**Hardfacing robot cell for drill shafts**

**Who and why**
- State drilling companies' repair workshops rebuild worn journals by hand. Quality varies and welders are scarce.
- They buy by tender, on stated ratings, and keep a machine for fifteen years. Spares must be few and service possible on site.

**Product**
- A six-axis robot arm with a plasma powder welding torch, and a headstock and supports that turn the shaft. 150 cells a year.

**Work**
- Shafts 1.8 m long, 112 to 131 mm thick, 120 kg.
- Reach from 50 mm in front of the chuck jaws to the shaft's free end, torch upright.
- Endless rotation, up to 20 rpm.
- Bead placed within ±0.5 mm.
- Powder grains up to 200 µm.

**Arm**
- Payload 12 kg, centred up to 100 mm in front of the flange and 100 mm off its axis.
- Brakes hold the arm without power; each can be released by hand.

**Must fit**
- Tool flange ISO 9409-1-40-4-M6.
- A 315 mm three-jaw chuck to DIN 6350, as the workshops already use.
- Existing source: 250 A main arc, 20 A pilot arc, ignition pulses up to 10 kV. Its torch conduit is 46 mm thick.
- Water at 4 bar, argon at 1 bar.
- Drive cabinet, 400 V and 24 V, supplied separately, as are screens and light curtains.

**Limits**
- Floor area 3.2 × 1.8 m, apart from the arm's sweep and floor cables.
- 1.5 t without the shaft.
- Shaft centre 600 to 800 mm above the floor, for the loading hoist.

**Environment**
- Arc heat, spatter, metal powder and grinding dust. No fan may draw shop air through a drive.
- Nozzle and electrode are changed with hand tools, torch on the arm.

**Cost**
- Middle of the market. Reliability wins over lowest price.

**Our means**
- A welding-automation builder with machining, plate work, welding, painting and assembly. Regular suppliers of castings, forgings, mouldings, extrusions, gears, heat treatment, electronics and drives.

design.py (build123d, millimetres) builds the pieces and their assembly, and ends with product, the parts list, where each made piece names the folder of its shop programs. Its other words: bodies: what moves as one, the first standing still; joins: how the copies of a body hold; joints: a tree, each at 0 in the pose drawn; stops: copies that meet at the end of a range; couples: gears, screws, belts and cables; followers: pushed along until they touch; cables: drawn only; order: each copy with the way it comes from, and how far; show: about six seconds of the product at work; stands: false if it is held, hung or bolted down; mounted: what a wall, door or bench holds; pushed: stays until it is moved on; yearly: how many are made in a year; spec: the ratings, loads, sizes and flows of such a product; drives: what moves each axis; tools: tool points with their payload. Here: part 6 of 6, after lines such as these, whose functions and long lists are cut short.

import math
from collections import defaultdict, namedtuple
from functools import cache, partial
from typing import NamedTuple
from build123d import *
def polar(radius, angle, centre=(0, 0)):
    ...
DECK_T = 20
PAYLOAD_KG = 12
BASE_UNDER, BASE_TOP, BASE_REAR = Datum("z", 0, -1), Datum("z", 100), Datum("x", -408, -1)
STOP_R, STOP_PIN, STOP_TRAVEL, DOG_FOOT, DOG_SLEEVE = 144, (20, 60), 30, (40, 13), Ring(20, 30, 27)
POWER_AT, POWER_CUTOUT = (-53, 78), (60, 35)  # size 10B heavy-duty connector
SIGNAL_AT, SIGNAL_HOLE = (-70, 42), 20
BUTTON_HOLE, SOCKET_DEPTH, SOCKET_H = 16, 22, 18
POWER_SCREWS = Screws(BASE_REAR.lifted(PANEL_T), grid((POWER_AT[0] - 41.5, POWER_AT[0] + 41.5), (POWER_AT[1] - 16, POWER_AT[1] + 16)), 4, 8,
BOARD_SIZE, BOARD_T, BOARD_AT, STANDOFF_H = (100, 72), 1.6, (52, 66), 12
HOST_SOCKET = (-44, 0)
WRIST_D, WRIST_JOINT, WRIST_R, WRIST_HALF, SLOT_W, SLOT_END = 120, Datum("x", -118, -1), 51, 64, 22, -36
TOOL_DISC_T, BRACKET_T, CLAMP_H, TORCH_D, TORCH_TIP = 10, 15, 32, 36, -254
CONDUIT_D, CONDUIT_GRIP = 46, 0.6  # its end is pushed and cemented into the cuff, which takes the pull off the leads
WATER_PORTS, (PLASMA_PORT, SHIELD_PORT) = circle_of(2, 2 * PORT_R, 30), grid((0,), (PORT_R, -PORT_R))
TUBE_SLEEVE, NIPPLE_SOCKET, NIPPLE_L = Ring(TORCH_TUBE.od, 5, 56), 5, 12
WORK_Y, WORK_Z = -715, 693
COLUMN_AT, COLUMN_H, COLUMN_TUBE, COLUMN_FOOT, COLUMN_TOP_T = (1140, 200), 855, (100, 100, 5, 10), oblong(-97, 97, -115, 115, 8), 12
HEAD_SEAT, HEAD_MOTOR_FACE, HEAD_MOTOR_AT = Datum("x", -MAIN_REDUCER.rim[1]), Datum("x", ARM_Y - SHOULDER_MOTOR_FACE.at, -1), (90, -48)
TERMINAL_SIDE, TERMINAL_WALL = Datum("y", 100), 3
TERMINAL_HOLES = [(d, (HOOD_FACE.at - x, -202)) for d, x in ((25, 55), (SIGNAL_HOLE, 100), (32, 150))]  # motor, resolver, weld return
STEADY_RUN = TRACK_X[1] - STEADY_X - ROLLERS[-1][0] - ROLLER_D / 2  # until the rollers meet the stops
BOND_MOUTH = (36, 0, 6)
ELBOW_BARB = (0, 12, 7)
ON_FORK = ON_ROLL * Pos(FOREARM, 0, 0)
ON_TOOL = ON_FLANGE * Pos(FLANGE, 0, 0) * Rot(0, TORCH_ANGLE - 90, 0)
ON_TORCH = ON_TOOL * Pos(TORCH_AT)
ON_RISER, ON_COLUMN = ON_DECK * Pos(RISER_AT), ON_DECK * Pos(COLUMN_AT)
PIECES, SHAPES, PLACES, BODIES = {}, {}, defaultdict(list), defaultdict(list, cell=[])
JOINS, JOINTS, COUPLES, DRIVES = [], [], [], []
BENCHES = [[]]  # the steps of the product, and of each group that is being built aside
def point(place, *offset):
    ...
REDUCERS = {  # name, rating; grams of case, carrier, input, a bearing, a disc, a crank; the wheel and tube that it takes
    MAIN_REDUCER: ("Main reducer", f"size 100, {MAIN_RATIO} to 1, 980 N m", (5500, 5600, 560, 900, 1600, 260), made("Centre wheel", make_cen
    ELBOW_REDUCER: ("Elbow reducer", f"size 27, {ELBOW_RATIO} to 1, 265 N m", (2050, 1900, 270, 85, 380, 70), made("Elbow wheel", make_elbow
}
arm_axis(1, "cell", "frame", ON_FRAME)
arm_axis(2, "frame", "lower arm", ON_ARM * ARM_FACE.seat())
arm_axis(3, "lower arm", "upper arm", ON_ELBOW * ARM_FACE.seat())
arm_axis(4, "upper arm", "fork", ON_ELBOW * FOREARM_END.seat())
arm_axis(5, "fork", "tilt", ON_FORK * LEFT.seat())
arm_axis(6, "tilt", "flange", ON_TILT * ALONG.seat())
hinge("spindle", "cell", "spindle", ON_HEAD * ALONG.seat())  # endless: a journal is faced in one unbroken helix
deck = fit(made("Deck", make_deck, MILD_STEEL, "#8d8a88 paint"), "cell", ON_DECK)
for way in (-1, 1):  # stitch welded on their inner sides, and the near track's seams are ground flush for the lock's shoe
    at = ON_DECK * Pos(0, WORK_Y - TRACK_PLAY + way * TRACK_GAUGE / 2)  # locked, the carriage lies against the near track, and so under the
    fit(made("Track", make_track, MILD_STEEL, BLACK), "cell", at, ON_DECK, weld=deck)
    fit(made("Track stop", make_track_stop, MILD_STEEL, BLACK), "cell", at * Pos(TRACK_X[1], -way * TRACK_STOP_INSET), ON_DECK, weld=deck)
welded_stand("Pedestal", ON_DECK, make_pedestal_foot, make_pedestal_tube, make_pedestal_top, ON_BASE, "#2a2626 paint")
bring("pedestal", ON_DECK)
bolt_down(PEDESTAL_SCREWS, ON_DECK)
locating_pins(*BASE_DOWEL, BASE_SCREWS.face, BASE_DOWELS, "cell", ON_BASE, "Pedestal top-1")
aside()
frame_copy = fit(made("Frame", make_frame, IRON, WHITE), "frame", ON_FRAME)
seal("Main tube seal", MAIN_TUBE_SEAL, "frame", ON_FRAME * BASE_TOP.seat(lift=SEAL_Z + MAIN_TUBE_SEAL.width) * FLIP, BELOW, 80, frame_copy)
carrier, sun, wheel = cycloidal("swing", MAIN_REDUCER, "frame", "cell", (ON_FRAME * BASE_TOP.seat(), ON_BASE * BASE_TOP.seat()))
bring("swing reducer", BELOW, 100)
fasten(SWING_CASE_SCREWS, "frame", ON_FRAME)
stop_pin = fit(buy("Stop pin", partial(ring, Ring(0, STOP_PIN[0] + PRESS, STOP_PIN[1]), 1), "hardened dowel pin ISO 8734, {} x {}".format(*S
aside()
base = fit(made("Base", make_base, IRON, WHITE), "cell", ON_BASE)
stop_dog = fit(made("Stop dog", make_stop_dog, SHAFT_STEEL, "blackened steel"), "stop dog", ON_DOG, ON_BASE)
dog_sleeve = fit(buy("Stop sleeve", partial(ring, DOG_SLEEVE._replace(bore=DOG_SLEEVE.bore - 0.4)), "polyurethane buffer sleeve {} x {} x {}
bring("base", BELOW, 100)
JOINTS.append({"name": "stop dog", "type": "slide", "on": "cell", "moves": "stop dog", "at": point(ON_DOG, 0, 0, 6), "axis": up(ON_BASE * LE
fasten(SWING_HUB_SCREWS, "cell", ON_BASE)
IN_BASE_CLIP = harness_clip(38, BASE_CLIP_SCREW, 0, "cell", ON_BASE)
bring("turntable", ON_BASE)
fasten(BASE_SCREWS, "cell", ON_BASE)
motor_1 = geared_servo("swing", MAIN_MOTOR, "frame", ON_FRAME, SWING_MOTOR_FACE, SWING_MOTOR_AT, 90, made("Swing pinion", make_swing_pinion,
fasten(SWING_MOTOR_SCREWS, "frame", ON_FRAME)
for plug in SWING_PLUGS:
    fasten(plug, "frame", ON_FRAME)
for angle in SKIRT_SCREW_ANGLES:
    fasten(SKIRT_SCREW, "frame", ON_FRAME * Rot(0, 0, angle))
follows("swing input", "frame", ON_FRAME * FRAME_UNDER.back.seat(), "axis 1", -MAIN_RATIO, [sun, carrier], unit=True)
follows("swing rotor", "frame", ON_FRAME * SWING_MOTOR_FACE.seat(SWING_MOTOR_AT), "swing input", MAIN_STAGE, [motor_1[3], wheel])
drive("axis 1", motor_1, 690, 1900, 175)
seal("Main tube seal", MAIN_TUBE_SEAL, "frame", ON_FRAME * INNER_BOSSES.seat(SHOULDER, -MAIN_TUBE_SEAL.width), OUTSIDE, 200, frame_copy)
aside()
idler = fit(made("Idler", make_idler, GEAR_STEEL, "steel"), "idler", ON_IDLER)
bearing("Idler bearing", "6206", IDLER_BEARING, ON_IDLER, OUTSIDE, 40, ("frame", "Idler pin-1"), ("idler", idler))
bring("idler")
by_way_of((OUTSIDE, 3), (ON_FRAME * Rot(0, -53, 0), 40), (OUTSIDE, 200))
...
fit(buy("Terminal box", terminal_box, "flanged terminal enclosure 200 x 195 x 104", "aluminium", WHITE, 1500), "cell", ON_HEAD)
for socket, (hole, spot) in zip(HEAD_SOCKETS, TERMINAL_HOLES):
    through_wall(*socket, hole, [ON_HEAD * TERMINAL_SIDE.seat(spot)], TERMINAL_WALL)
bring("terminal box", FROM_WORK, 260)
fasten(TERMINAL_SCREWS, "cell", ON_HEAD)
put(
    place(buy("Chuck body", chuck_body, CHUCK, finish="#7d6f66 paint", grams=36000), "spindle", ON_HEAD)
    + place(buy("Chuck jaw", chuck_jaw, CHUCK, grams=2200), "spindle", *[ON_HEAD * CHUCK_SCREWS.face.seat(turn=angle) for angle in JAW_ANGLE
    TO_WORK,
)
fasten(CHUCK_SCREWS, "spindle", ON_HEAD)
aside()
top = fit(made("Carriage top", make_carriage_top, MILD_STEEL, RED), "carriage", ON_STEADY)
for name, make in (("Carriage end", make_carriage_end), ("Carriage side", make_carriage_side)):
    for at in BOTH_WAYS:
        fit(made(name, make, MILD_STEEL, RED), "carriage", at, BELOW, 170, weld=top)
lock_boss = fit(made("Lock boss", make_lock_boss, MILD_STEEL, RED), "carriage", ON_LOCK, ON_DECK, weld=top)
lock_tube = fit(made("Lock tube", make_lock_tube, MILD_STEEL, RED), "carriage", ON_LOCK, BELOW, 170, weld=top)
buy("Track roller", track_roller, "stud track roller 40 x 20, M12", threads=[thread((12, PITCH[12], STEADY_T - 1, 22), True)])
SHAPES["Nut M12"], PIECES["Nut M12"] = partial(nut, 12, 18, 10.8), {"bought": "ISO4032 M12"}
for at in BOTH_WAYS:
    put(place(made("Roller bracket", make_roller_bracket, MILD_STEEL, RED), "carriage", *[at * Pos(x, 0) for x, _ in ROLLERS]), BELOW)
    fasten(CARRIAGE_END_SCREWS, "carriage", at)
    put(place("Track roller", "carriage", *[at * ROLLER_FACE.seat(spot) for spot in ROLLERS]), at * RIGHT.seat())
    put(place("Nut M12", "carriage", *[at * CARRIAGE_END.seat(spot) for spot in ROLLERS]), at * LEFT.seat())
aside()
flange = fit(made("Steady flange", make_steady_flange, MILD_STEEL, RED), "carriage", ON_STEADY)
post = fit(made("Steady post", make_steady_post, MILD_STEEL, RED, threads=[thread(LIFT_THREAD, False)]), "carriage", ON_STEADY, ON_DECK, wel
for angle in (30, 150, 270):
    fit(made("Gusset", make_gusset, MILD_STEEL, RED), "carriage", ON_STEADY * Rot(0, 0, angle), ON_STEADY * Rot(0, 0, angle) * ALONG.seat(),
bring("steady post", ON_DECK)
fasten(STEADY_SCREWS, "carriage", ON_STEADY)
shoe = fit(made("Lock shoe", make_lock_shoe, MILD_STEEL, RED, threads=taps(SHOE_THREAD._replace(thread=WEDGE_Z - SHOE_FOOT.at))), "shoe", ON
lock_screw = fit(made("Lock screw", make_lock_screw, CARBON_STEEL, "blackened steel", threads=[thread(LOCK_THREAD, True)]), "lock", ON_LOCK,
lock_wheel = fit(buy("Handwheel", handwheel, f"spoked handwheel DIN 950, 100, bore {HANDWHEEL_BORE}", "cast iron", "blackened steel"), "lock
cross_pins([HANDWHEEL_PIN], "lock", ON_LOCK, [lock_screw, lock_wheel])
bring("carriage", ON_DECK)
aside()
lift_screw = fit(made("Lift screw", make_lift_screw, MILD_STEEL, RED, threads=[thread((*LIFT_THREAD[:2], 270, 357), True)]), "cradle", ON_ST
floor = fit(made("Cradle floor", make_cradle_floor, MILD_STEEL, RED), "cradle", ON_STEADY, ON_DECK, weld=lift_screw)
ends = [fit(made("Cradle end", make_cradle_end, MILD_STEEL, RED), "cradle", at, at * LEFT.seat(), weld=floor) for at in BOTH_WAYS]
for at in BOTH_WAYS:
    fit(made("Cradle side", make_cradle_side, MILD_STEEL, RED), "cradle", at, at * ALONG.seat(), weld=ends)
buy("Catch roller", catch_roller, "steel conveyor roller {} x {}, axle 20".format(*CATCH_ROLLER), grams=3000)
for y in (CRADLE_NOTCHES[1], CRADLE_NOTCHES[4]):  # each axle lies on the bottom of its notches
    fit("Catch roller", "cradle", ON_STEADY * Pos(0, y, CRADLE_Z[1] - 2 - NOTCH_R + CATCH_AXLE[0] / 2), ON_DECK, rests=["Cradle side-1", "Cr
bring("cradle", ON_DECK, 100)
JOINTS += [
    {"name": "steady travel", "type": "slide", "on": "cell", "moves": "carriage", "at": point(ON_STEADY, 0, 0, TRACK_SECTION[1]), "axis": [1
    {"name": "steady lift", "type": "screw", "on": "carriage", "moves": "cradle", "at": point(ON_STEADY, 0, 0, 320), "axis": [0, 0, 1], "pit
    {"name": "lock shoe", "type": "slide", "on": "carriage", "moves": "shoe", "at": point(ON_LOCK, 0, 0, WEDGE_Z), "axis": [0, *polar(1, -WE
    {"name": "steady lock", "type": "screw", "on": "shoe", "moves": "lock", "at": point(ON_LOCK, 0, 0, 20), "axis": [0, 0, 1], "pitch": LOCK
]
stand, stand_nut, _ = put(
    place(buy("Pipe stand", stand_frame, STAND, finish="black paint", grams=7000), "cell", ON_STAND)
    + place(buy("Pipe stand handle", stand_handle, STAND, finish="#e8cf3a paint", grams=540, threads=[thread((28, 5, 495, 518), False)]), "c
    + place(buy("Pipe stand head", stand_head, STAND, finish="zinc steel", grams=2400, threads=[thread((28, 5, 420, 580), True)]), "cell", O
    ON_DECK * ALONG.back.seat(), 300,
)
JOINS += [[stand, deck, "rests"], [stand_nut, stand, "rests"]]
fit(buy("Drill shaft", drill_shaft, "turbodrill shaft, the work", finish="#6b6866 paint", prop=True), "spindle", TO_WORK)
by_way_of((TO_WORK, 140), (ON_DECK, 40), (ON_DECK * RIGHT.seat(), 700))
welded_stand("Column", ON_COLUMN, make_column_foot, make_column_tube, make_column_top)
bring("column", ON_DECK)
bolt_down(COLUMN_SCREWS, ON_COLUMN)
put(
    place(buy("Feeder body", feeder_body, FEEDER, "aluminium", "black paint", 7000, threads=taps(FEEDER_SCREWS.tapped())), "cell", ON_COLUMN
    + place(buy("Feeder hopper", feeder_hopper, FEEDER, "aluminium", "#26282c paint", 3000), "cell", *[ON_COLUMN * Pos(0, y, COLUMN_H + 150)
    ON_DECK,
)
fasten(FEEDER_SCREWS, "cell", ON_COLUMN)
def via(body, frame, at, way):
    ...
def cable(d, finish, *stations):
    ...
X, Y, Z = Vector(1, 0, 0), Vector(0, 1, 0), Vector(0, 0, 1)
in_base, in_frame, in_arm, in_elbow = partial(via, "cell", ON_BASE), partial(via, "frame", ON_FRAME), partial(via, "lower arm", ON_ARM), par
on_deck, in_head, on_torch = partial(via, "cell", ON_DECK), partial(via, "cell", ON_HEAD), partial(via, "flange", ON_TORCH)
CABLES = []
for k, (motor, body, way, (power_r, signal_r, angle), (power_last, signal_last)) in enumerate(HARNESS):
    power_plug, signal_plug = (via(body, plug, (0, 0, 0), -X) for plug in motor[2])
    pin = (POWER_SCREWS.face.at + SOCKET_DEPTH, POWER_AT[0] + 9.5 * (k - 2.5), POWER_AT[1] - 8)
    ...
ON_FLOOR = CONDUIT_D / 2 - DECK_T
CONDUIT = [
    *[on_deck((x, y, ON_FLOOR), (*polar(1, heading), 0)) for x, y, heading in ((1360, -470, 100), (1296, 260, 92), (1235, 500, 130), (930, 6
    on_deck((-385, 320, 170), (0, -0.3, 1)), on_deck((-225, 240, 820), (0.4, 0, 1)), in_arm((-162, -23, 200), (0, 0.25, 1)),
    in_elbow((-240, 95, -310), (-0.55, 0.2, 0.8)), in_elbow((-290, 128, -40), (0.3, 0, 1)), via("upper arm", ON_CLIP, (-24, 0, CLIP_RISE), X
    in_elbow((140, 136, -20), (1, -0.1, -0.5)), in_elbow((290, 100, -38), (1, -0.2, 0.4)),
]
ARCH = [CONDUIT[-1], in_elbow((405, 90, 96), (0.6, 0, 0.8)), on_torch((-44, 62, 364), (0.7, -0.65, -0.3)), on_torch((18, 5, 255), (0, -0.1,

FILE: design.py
POWDER_FORK = on_torch((26, -40, -80), (-0.15, -0.1, -1))
CABLES += [
    # Protective earth, from the power connector to its own screw
    cable(3, "green-yellow plastic", in_base((pin[0], POWER_AT[0], POWER_AT[1] - 15), X), in_base((pin[0] + 8, -56, 44), (-0.8, 0, -0.6)), via("cell", ON_EARTH, (16, 0, 2.5), -X)),
    # Signal connector to the measurement board
    cable(5, "grey rubber", in_base((POWER_SCREWS.face.at + SOCKET_DEPTH, *SIGNAL_AT), X), in_base((BASE_REAR.at + 52, -30, 52), Y), via("cell", ON_BOARD, (*HOST_SOCKET, BOARD_T), -Z)),
    # Floor cable from the controller, laid round the base
    cable(26, "black rubber", in_base((POWER_SCREWS.face.at - 14, *POWER_AT), -X), in_base((-520, -150, 60), -Y), in_base((-380, -250, 30), X), *[in_base((*polar(r, a), 14), (*polar(1, a + 90), 0)) for r, a in ((248, -90), (248, -45), (258, 0), (248, 45), (252, 90))], on_deck((190, 280, 440), (-0.5, 0.7, -0.5)), on_deck((70, 380, 160), -Z), on_deck((70, 640, -2), Y)),
    # Supply and carrier gas of the powder feeder
    *[cable(6, "black rubber", *(via("cell", ON_COLUMN, (x, y, z), -Z) for y, z in ((140, COLUMN_H + 15), (54, COLUMN_H - 305), (54, 300))), via("cell", ON_COLUMN, (x, 225, 60), (0, 1, -1)), via("cell", ON_COLUMN, (x, 300, 3 - DECK_T), Y)) for x in (-20, 20)],
    # Torch conduit: blue to the forearm, grey from there. It has slack for welding, and comes off before the wrist is run through its whole range
    cable(CONDUIT_D, "#2f6690 rubber", *CONDUIT),
    cable(CONDUIT_D, "#7d848a rubber", *ARCH),
    cable(
        5, "#e9e6cf plastic", via("cell", ON_COLUMN, (0, 120, COLUMN_H + 15), -Z), via("cell", ON_COLUMN, (0, 60, COLUMN_H - 355), -Z), via("cell", ON_COLUMN, (0, 60, 250), -Z), on_deck((780, 612, ON_FLOOR), -X), *CONDUIT[4:],
        in_elbow((412, 105, 0), (0.7, 0.5, 0.5)), on_torch((-75, 130, 268), (0.8, -0.5, 0.35)), on_torch((5, 66, 305), (0.75, -0.65, 0)), on_torch((45, 8, 265), (0.3, -0.3, -1)), on_torch((60, -10, 92), -Z), on_torch((40, -25, 15), (-0.15, 0, -1)), POWDER_FORK,
    ),
    *[cable(5, "#dfe6b4 plastic", POWDER_FORK, via("flange", port, ELBOW_BARB, -Y)) for port in ON_POWDER_PORTS],
    cable(3, "black rubber", via("fork", ON_FORK, (-105, 0, -WRIST_D / 2), -Z), via("fork", ON_TORCH, (-215, 140, 50), -Z), on_torch((-130, 75, -48), (0.75, -0.55, -0.4)), on_torch((-15, 10, -70), (0.8, -0.55, 0.1))),
    # Inside the torch: water to the nozzle, and back round the pilot arc's lead; plasma gas; shield gas; water to the cathode, and back round the main lead
    *[cable(6, f"{colour} rubber", via("flange", end, (0, 0, 101 - (ON_TORCH.inverse() * end).position.Z), -Z), via("flange", end, (0, 0, NIPPLE_L - 2), -Z)) for end, colour in zip(TUBE_ENDS + LOOP_ENDS, ("blue", "red", "black", "white", "blue", "red"))],
    # Earth strap from the headstock to the deck
    cable(10, "green-yellow plastic", via("cell", BOND_LUGS[0], BOND_MOUTH, X), in_head((-85, 220, -290), (-0.5, 0.1, -1)), in_head((-120, 240, -610), -Z), via("cell", BOND_LUGS[1], BOND_MOUTH, -X)),
]
# Headstock: motor, resolver and weld return to the sockets of the terminal box, and floor cables from there toward the cabinets
HEAD_LEADS = [
    (8, "orange rubber", via("cell", motor_7[2][0], (0, 0, 0), X), (-180, 22, -110)),
    (4.5, "green rubber", via("cell", motor_7[2][1], (0, 0, 0), X), (-180, 5, -110)),
    (16, "black rubber", in_head((HEAD_MOTOR_FACE.at - 24, -80, 0), -Y), (-154, -130, -60)),
]
for (d, colour, start, bend), (_, (x, z)) in zip(HEAD_LEADS, TERMINAL_HOLES):
    CABLES += [
        cable(d, colour, start, in_head(bend, -Z), in_head((-222, bend[1] / 2, z), -X), in_head((x, TERMINAL_SIDE.at - SOCKET_DEPTH, z), Y)),
        cable(d + 2, "black rubber", in_head((x, TERMINAL_SIDE.at + SOCKET_H, z), Y), in_head((x, 260, -450), -Z), in_head((x, 480, d / 2 + 1 - WORK_Z), Y)),
    ]


def copies(name):
    piece = SHAPES[name]()
    return [at * piece for at in PLACES[name]]


if __name__ == "__main__":
    assembly = Compound(children=[
        *copies("Centre wheel"),  # Centre wheel
        *copies("Main cable tube"),  # Main cable tube
        *copies("Elbow wheel"),  # Elbow wheel
        *copies("Elbow cable tube"),  # Elbow cable tube
        *copies("Deck"),  # Deck
        *copies("Track"),  # Track
        *copies("Track stop"),  # Track stop
        *copies("Pedestal foot"),  # Pedestal foot
        *copies("Pedestal tube"),  # Pedestal tube
        *copies("Pedestal top"),  # Pedestal top
        *copies("Washer 30"),  # Washer 30
        *copies("Cap screw M16x40"),  # Cap screw M16x40
        *copies("Dowel 10x20"),  # Dowel 10x20
        *copies("Diamond pin"),  # Diamond pin
        *copies("Frame"),  # Frame
        *copies("Main tube seal"),  # Main tube seal
        *copies("Main reducer case"),  # Main reducer case
        *copies("Main reducer carrier"),  # Main reducer carrier
        *copies("Main reducer input"),  # Main reducer input
        *copies("Main reducer bearing"),  # Main reducer bearing
        *copies("Main reducer disc"),  # Main reducer disc
        *copies("Main reducer crank"),  # Main reducer crank
        *copies("Dowel 8x16"),  # Dowel 8x16
        *copies("Diamond pin 8x16"),  # Diamond pin 8x16
        *copies("Cap screw M5x20"),  # Cap screw M5x20
        *copies("Cap screw M8x35"),  # Cap screw M8x35
        *copies("Stop pin"),  # Stop pin
        *copies("Base"),  # Base
        *copies("Stop dog"),  # Stop dog
        *copies("Stop sleeve"),  # Stop sleeve
        *copies("Cap screw M10x40"),  # Cap screw M10x40
        *copies("Harness clip 38"),  # Harness clip 38
        *copies("Cap screw M5x8"),  # Cap screw M5x8
        *copies("Cap screw M16x35"),  # Cap screw M16x35
        *copies("Swing pinion"),  # Swing pinion
        *copies("Main motor housing"),  # Main motor housing
        *copies("Main motor stator"),  # Main motor stator
        *copies("Main motor rotor"),  # Main motor rotor
        *copies("Main motor bearing"),  # Main motor bearing
        *copies("Main motor brake"),  # Main motor brake
        *copies("Main motor resolver"),  # Main motor resolver
        *copies("Main motor plug"),  # Main motor plug
        *copies("Main motor seal"),  # Main motor seal
        *copies("Swing bearing inner ring"),  # Swing bearing inner ring
        *copies("Swing bearing outer ring"),  # Swing bearing outer ring
        *copies("Washer 24"),  # Washer 24
        *copies("Button screw M6x12"),  # Button screw M6x12
        *copies("Cap screw M8x20"),  # Cap screw M8x20
        *copies("Socket plug M10x10"),  # Socket plug M10x10
        *copies("Button screw M4x6"),  # Button screw M4x6
        *copies("Idler"),  # Idler
        *copies("Idler bearing inner ring"),  # Idler bearing inner ring
        *copies("Idler bearing outer ring"),  # Idler bearing outer ring
        *copies("Idler pin"),  # Idler pin
        *copies("Gearbox cover"),  # Gearbox cover
        *copies("Shoulder pinion"),  # Shoulder pinion
        *copies("Oil plug M12x10"),  # Oil plug M12x10
        *copies("Shoulder V-ring"),  # Shoulder V-ring
        *copies("Lower arm"),  # Lower arm
        *copies("Shoulder buffer"),  # Shoulder buffer
        *copies("Elbow buffer"),  # Elbow buffer
        *copies("Cap screw M6x16"),  # Cap screw M6x16
        *copies("Button screw M8x10"),  # Button screw M8x10
        *copies("Elbow housing"),  # Elbow housing
        *copies("Elbow tube seal"),  # Elbow tube seal
        *copies("Elbow reducer case"),  # Elbow reducer case
        *copies("Elbow reducer carrier"),  # Elbow reducer carrier
        *copies("Elbow reducer input"),  # Elbow reducer input
        *copies("Elbow reducer bearing"),  # Elbow reducer bearing
        *copies("Elbow reducer disc"),  # Elbow reducer disc
        *copies("Elbow reducer crank"),  # Elbow reducer crank
        *copies("Cap screw M4x12"),  # Cap screw M4x12
        *copies("Cap screw M6x25"),  # Cap screw M6x25
        *copies("Elbow V-ring"),  # Elbow V-ring
        *copies("Elbow pinion"),  # Elbow pinion
        *copies("Elbow motor housing"),  # Elbow motor housing
        *copies("Elbow motor stator"),  # Elbow motor stator
        *copies("Elbow motor rotor"),  # Elbow motor rotor
        *copies("Elbow motor bearing"),  # Elbow motor bearing
        *copies("Elbow motor brake"),  # Elbow motor brake
        *copies("Elbow motor resolver"),  # Elbow motor resolver
        *copies("Elbow motor plug"),  # Elbow motor plug
        *copies("Elbow motor seal"),  # Elbow motor seal
        *copies("Washer 19"),  # Washer 19
        *copies("Button screw M5x12"),  # Button screw M5x12
        *copies("Cap screw M5x18"),  # Cap screw M5x18
        *copies("Clip spacer"),  # Clip spacer
        *copies("Harness clip 22"),  # Harness clip 22
        *copies("Cap screw M5x25"),  # Cap screw M5x25
        *copies("Shaft guard"),  # Shaft guard
        *copies("Hollow shaft seal"),  # Hollow shaft seal
        *copies("Lay shaft seal"),  # Lay shaft seal
        *copies("Lay shaft"),  # Lay shaft
        *copies("Lay shaft bearing inner ring"),  # Lay shaft bearing inner ring
        *copies("Lay shaft bearing outer ring"),  # Lay shaft bearing outer ring
        *copies("Dowel 6x16"),  # Dowel 6x16
        *copies("Diamond pin 6x16"),  # Diamond pin 6x16
        *copies("Forearm"),  # Forearm
        *copies("Roll bearing inner ring"),  # Roll bearing inner ring
        *copies("Roll bearing outer ring"),  # Roll bearing outer ring
        *copies("Roll seal"),  # Roll seal
        *copies("Roll shaft"),  # Roll shaft
        *copies("Roll key"),  # Roll key
        *copies("Roll wheel"),  # Roll wheel
        *copies("Lock nut"),  # Lock nut
        *copies("Cap screw M8x25"),  # Cap screw M8x25
        *copies("Wrist adapter"),  # Wrist adapter
        *copies("Cap screw M5x30"),  # Cap screw M5x30
        *copies("Adapter seal"),  # Adapter seal
        *copies("Hollow shaft needle bearing"),  # Hollow shaft needle bearing
        *copies("Hollow shaft"),  # Hollow shaft
        *copies("Shaft bush"),  # Shaft bush
        *copies("Sleeve gear"),  # Sleeve gear
        *copies("Sleeve bearing inner ring"),  # Sleeve bearing inner ring
        *copies("Sleeve bearing outer ring"),  # Sleeve bearing outer ring
        *copies("Central shaft"),  # Central shaft
        *copies("Central shaft seal"),  # Central shaft seal
        *copies("Central gear"),  # Central gear
        *copies("Washer 14"),  # Washer 14
        *copies("Lay shaft key"),  # Lay shaft key
        *copies("Lay shaft coupling"),  # Lay shaft coupling
        *copies("Hollow shaft pulley"),  # Hollow shaft pulley
        *copies("Cap screw M5x12"),  # Cap screw M5x12
        *copies("Central shaft pulley"),  # Central shaft pulley
        *copies("Cap screw M4x10"),  # Cap screw M4x10
        *copies("Timing belt"),  # Timing belt
        *copies("Motor plate"),  # Motor plate
        *copies("Harness grommet"),  # Harness grommet
        *copies("Tail bearing inner ring"),  # Tail bearing inner ring
        *copies("Tail bearing outer ring"),  # Tail bearing outer ring
        *copies("Gearhead case"),  # Gearhead case
        *copies("Gearhead input"),  # Gearhead input
        *copies("Gearhead output"),  # Gearhead output
        *copies("Wrist motor housing"),  # Wrist motor housing
        *copies("Wrist motor stator"),  # Wrist motor stator
        *copies("Wrist motor rotor"),  # Wrist motor rotor
        *copies("Wrist motor bearing"),  # Wrist motor bearing
        *copies("Wrist motor brake"),  # Wrist motor brake
        *copies("Wrist motor resolver"),  # Wrist motor resolver
        *copies("Wrist motor plug"),  # Wrist motor plug
        *copies("Cap screw M4x30"),  # Cap screw M4x30
        *copies("Motor slide"),  # Motor slide
        *copies("Motor pulley"),  # Motor pulley
        *copies("Hypoid wheel left"),  # Hypoid wheel left
        *copies("Hypoid pinion left"),  # Hypoid pinion left
        *copies("Hypoid wheel right"),  # Hypoid wheel right
        *copies("Hypoid pinion right"),  # Hypoid pinion right
        *copies("Wrist fork"),  # Wrist fork
        *copies("Tilt shim"),  # Tilt shim
        *copies("Tilt bearing inner ring"),  # Tilt bearing inner ring
        *copies("Tilt bearing outer ring"),  # Tilt bearing outer ring
        *copies("Driving mitre gear"),  # Driving mitre gear
        *copies("Mitre shim"),  # Mitre shim
        *copies("Mitre bearing inner ring"),  # Mitre bearing inner ring
        *copies("Mitre bearing outer ring"),  # Mitre bearing outer ring
        *copies("Bevel shaft"),  # Bevel shaft
        *copies("Countersunk screw M5x16"),  # Countersunk screw M5x16
        *copies("Wheel shim"),  # Wheel shim
        *copies("Countersunk screw M4x8"),  # Countersunk screw M4x8
        *copies("Far tilt seal"),  # Far tilt seal
        *copies("Tilt housing"),  # Tilt housing
        *copies("Flange bearing inner ring"),  # Flange bearing inner ring
        *copies("Flange bearing outer ring"),  # Flange bearing outer ring
        *copies("Driven mitre gear"),  # Driven mitre gear
        *copies("Flange spacer"),  # Flange spacer
        *copies("Bearing retainer"),  # Bearing retainer
        *copies("Flange seal"),  # Flange seal
        *copies("Wear sleeve"),  # Wear sleeve
        *copies("Near tilt seal"),  # Near tilt seal
        *copies("Dowel 4x8"),  # Dowel 4x8
        *copies("Diamond pin 4x8"),  # Diamond pin 4x8
        *copies("Wrist cover"),  # Wrist cover
        *copies("Cap screw M4x16"),  # Cap screw M4x16
        *copies("Flange shaft"),  # Flange shaft

        *copies("Cap screw M5x80"),  # Cap screw M5x80
        *copies("Pinion needle bearing"),  # Pinion needle bearing
        *copies("Pinion shim"),  # Pinion shim
        *copies("Pinion bearing inner ring"),  # Pinion bearing inner ring
        *copies("Pinion bearing outer ring"),  # Pinion bearing outer ring
        *copies("Pinion nut"),  # Pinion nut
        *copies("Pinion spacer"),  # Pinion spacer
        *copies("Input gear key"),  # Input gear key
        *copies("Input gear"),  # Input gear
        *copies("Oil plug M8x8"),  # Oil plug M8x8
        *copies("Connector panel"),  # Connector panel
        *copies("Standoff"),  # Standoff
        *copies("Power connector"),  # Power connector
        *copies("Cap screw M4x8"),  # Cap screw M4x8
        *copies("Signal connector"),  # Signal connector
        *copies("Signal connector nut"),  # Signal connector nut
        *copies("Brake button"),  # Brake button
        *copies("Brake button nut"),  # Brake button nut
        *copies("Earth lug"),  # Earth lug
        *copies("Measurement board"),  # Measurement board
        *copies("Cap screw M3x8"),  # Cap screw M3x8
        *copies("Cable cover"),  # Cable cover
        *copies("Lead grommet"),  # Lead grommet
        *copies("Foam collar"),  # Foam collar
        *copies("Countersunk screw M5x12"),  # Countersunk screw M5x12
        *copies("Side cover"),  # Side cover
        *copies("Countersunk screw M4x16"),  # Countersunk screw M4x16
        *copies("Rear cover"),  # Rear cover
        *copies("Shoulder cap"),  # Shoulder cap
        *copies("Countersunk screw M4x12"),  # Countersunk screw M4x12
        *copies("Elbow cap"),  # Elbow cap
        *copies("Conduit clip"),  # Conduit clip
        *copies("Torch bracket"),  # Torch bracket
        *copies("Clamp seat"),  # Clamp seat
        *copies("Tool disc"),  # Tool disc
        *copies("Cap screw M6x12"),  # Cap screw M6x12
        *copies("Hose nipple"),  # Hose nipple
        *copies("Torch head"),  # Torch head
        *copies("Torch tube"),  # Torch tube
        *copies("Tube sleeve"),  # Tube sleeve
        *copies("Cathode insulator"),  # Cathode insulator
        *copies("Cathode holder"),  # Cathode holder
        *copies("Cathode loop"),  # Cathode loop
        *copies("Cathode"),  # Cathode
        *copies("Set screw M3x4"),  # Set screw M3x4
        *copies("Nozzle"),  # Nozzle
        *copies("Lower nozzle O-ring"),  # Lower nozzle O-ring
        *copies("Upper nozzle O-ring"),  # Upper nozzle O-ring
        *copies("Gas cup"),  # Gas cup
        *copies("Socket plug M4x5"),  # Socket plug M4x5
        *copies("Powder elbow"),  # Powder elbow
        *copies("Torch neck"),  # Torch neck
        *copies("Button screw M3x8"),  # Button screw M3x8
        *copies("Torch handle"),  # Torch handle
        *copies("Torch cuff"),  # Torch cuff
        *copies("Grooved pin 3x6"),  # Grooved pin 3x6
        *copies("Grooved pin 3x8"),  # Grooved pin 3x8
        *copies("Clamp cap"),  # Clamp cap
        *copies("Riser foot"),  # Riser foot
        *copies("Riser tube"),  # Riser tube
        *copies("Riser top"),  # Riser top
        *copies("Headstock housing"),  # Headstock housing
        *copies("Cap screw M12x40"),  # Cap screw M12x40
        *copies("Headstock shield"),  # Headstock shield
        *copies("Index block"),  # Index block
        *copies("Bonding lug"),  # Bonding lug
        *copies("Cap screw M8x16"),  # Cap screw M8x16
        *copies("Faceplate isolator"),  # Faceplate isolator
        *copies("Faceplate"),  # Faceplate
        *copies("Screw sleeve"),  # Screw sleeve
        *copies("Washer 20"),  # Washer 20
        *copies("Cap screw M10x35"),  # Cap screw M10x35
        *copies("Return rod"),  # Return rod
        *copies("Weld return brush"),  # Weld return brush
        *copies("Headstock back"),  # Headstock back
        *copies("Motor hood"),  # Motor hood
        *copies("Terminal box"),  # Terminal box
        *copies("Motor socket"),  # Motor socket
        *copies("Motor socket nut"),  # Motor socket nut
        *copies("Weld socket"),  # Weld socket
        *copies("Weld socket nut"),  # Weld socket nut
        *copies("Chuck body"),  # Chuck body
        *copies("Chuck jaw"),  # Chuck jaw
        *copies("Cap screw M16x80"),  # Cap screw M16x80
        *copies("Carriage top"),  # Carriage top
        *copies("Carriage end"),  # Carriage end
        *copies("Carriage side"),  # Carriage side
        *copies("Lock boss"),  # Lock boss
        *copies("Lock tube"),  # Lock tube
        *copies("Track roller"),  # Track roller
        *copies("Nut M12"),  # Nut M12
        *copies("Roller bracket"),  # Roller bracket
        *copies("Steady flange"),  # Steady flange
        *copies("Steady post"),  # Steady post
        *copies("Gusset"),  # Gusset
        *copies("Cap screw M12x20"),  # Cap screw M12x20
        *copies("Lock shoe"),  # Lock shoe
        *copies("Lock screw"),  # Lock screw
        *copies("Handwheel"),  # Handwheel
        *copies("Grooved pin 3x28"),  # Grooved pin 3x28
        *copies("Lift screw"),  # Lift screw
        *copies("Cradle floor"),  # Cradle floor
        *copies("Cradle end"),  # Cradle end
        *copies("Cradle side"),  # Cradle side
        *copies("Catch roller"),  # Catch roller
        *copies("Pipe stand"),  # Pipe stand
        *copies("Pipe stand handle"),  # Pipe stand handle
        *copies("Pipe stand head"),  # Pipe stand head
        *copies("Drill shaft"),  # Drill shaft
        *copies("Column foot"),  # Column foot
        *copies("Column tube"),  # Column tube
        *copies("Column top"),  # Column top
        *copies("Feeder body"),  # Feeder body
        *copies("Feeder hopper"),  # Feeder hopper
    ])

WORK_CYCLE = [
    ((4.3, 5.6, 5.8, 5.3, -8.8, -13.3), 0, 0.5, False),  # down to the end journal
    ((8.8, 8.2, 1.4, 4.3, -8.8, -7.7), 360, 1.5, True),
    ((-28, -20, -5, -50, 20, 10), 360, 0.7, False),  # lift, and roll the conduit clear
    ((-62.8, -0.6, -2.4, -6.2, 20.6, -51.3), 360, 0.7, False),
    ((-62.8, 7.5, 3.7, -4, 7.2, -56.4), 360, 0.4, False),  # down to the inner journal
    ((-59.5, 5.4, 7.3, -2.7, 5, -54.5), 720, 1.5, True),
    ((-54, -11, -1, -5, 27, -41), 720, 0.4, False),
    ((0, 0, 0, 0, 0, 0), 720, 0.8, False),
]

product = {
    "name": "Six-axis hardfacing robot with headstock",
    "yearly": 150,
    "pieces": PIECES,
    "bodies": dict(BODIES),
    "joins": JOINS,
    "joints": JOINTS,
    "couples": COUPLES,
    "followers": [{"joint": "stop dog", "between": [dog_sleeve, stop_pin], "pushed": True}],
    "stops": [
        *({"joint": "stop dog", "at": end, "between": [stop_dog, base]} for end in (-STOP_TRAVEL, STOP_TRAVEL)),
        {"joint": "steady travel", "at": STEADY_RUN, "between": ["Track roller-2", "Track stop-2"]},
    ],
    "drives": DRIVES,
    "tools": [{"on": flange_shaft, "at": point(ON_TOOL), "payload_kg": PAYLOAD_KG}],
    # Rails, all from the controller's cabinet, whose two-channel stop circuit opens the motor contactors and drops the brakes:
    #   400 V three-phase from one inverter a motor: axes 1, 2 and the spindle 6 A (17 A peak), axis 3 2.6 A (8 A), axes 4 to 6 1.4 A (4 A)
    #   24 V brakes, 0.4 to 0.8 A each, from the brake output or, one by one, through the six buttons on the panel
    #   In a power cut, a 24 V 1.2 Ah battery pack feeds the buttons; its plug takes the floor cable's place on the power connector
    #   24 V 0.2 A for the measurement board, through the signal connector; without it, its 3 V cell pulses the resolvers and goes on counting turns
    # Each arm motor and its brake hang on an orange cable (three phases, earth, brake pair) from the power connector; its resolver
    # and its PTC on a green screened cable of four pairs from sockets J2 to J7 of the board. The board reads the six PTCs in one loop,
    # and a hot motor or an open loop stops the drives. The headstock's end at its terminal box, the PTC on two poles of the signal connector.
    # From the welding cart, whose own breakers and flow switches guard them: main arc 250 A (cathode, work, chuck, return rod, brush),
    # pilot arc 20 A (cathode, nozzle, torch head), feeder 24 V 2.5 A. Screens and light curtains round the deck keep people out.
    "cables": CABLES,
    "order": BENCHES[0],
    "show": [
        {"move": {**{f"axis {k + 1}": angle for k, angle in enumerate(angles)}, "spindle": spindle}, "seconds": seconds, "steady": welding}
        for angles, spindle, seconds, welding in WORK_CYCLE
    ],
    "spec": {
        "grams": 1250000,
        "volts": 400,
        "mates": [[flange_shaft, "PCD 40"]],
        "flows": [
            {"of": "water", "bar": 4, "in": point(ON_TORCH, *WATER_PORTS[0], -210), "out": point(ON_TORCH, *WATER_PORTS[1], -210), "bore": 2},
            {"of": "water", "bar": 4, "in": point(LOOP_ENDS[0], 0, 0, -2), "out": point(LOOP_ENDS[1], 0, 0, -2), "bore": 2},
            {"of": "argon", "bar": 1, "in": point(ON_TORCH, *SHIELD_PORT, -210), "out": point(ON_TORCH, 0, 11.5, TORCH_TIP + 1.5), "bore": 1},
        ],
    },
    "stands": False,
    "mounted": [deck],
}
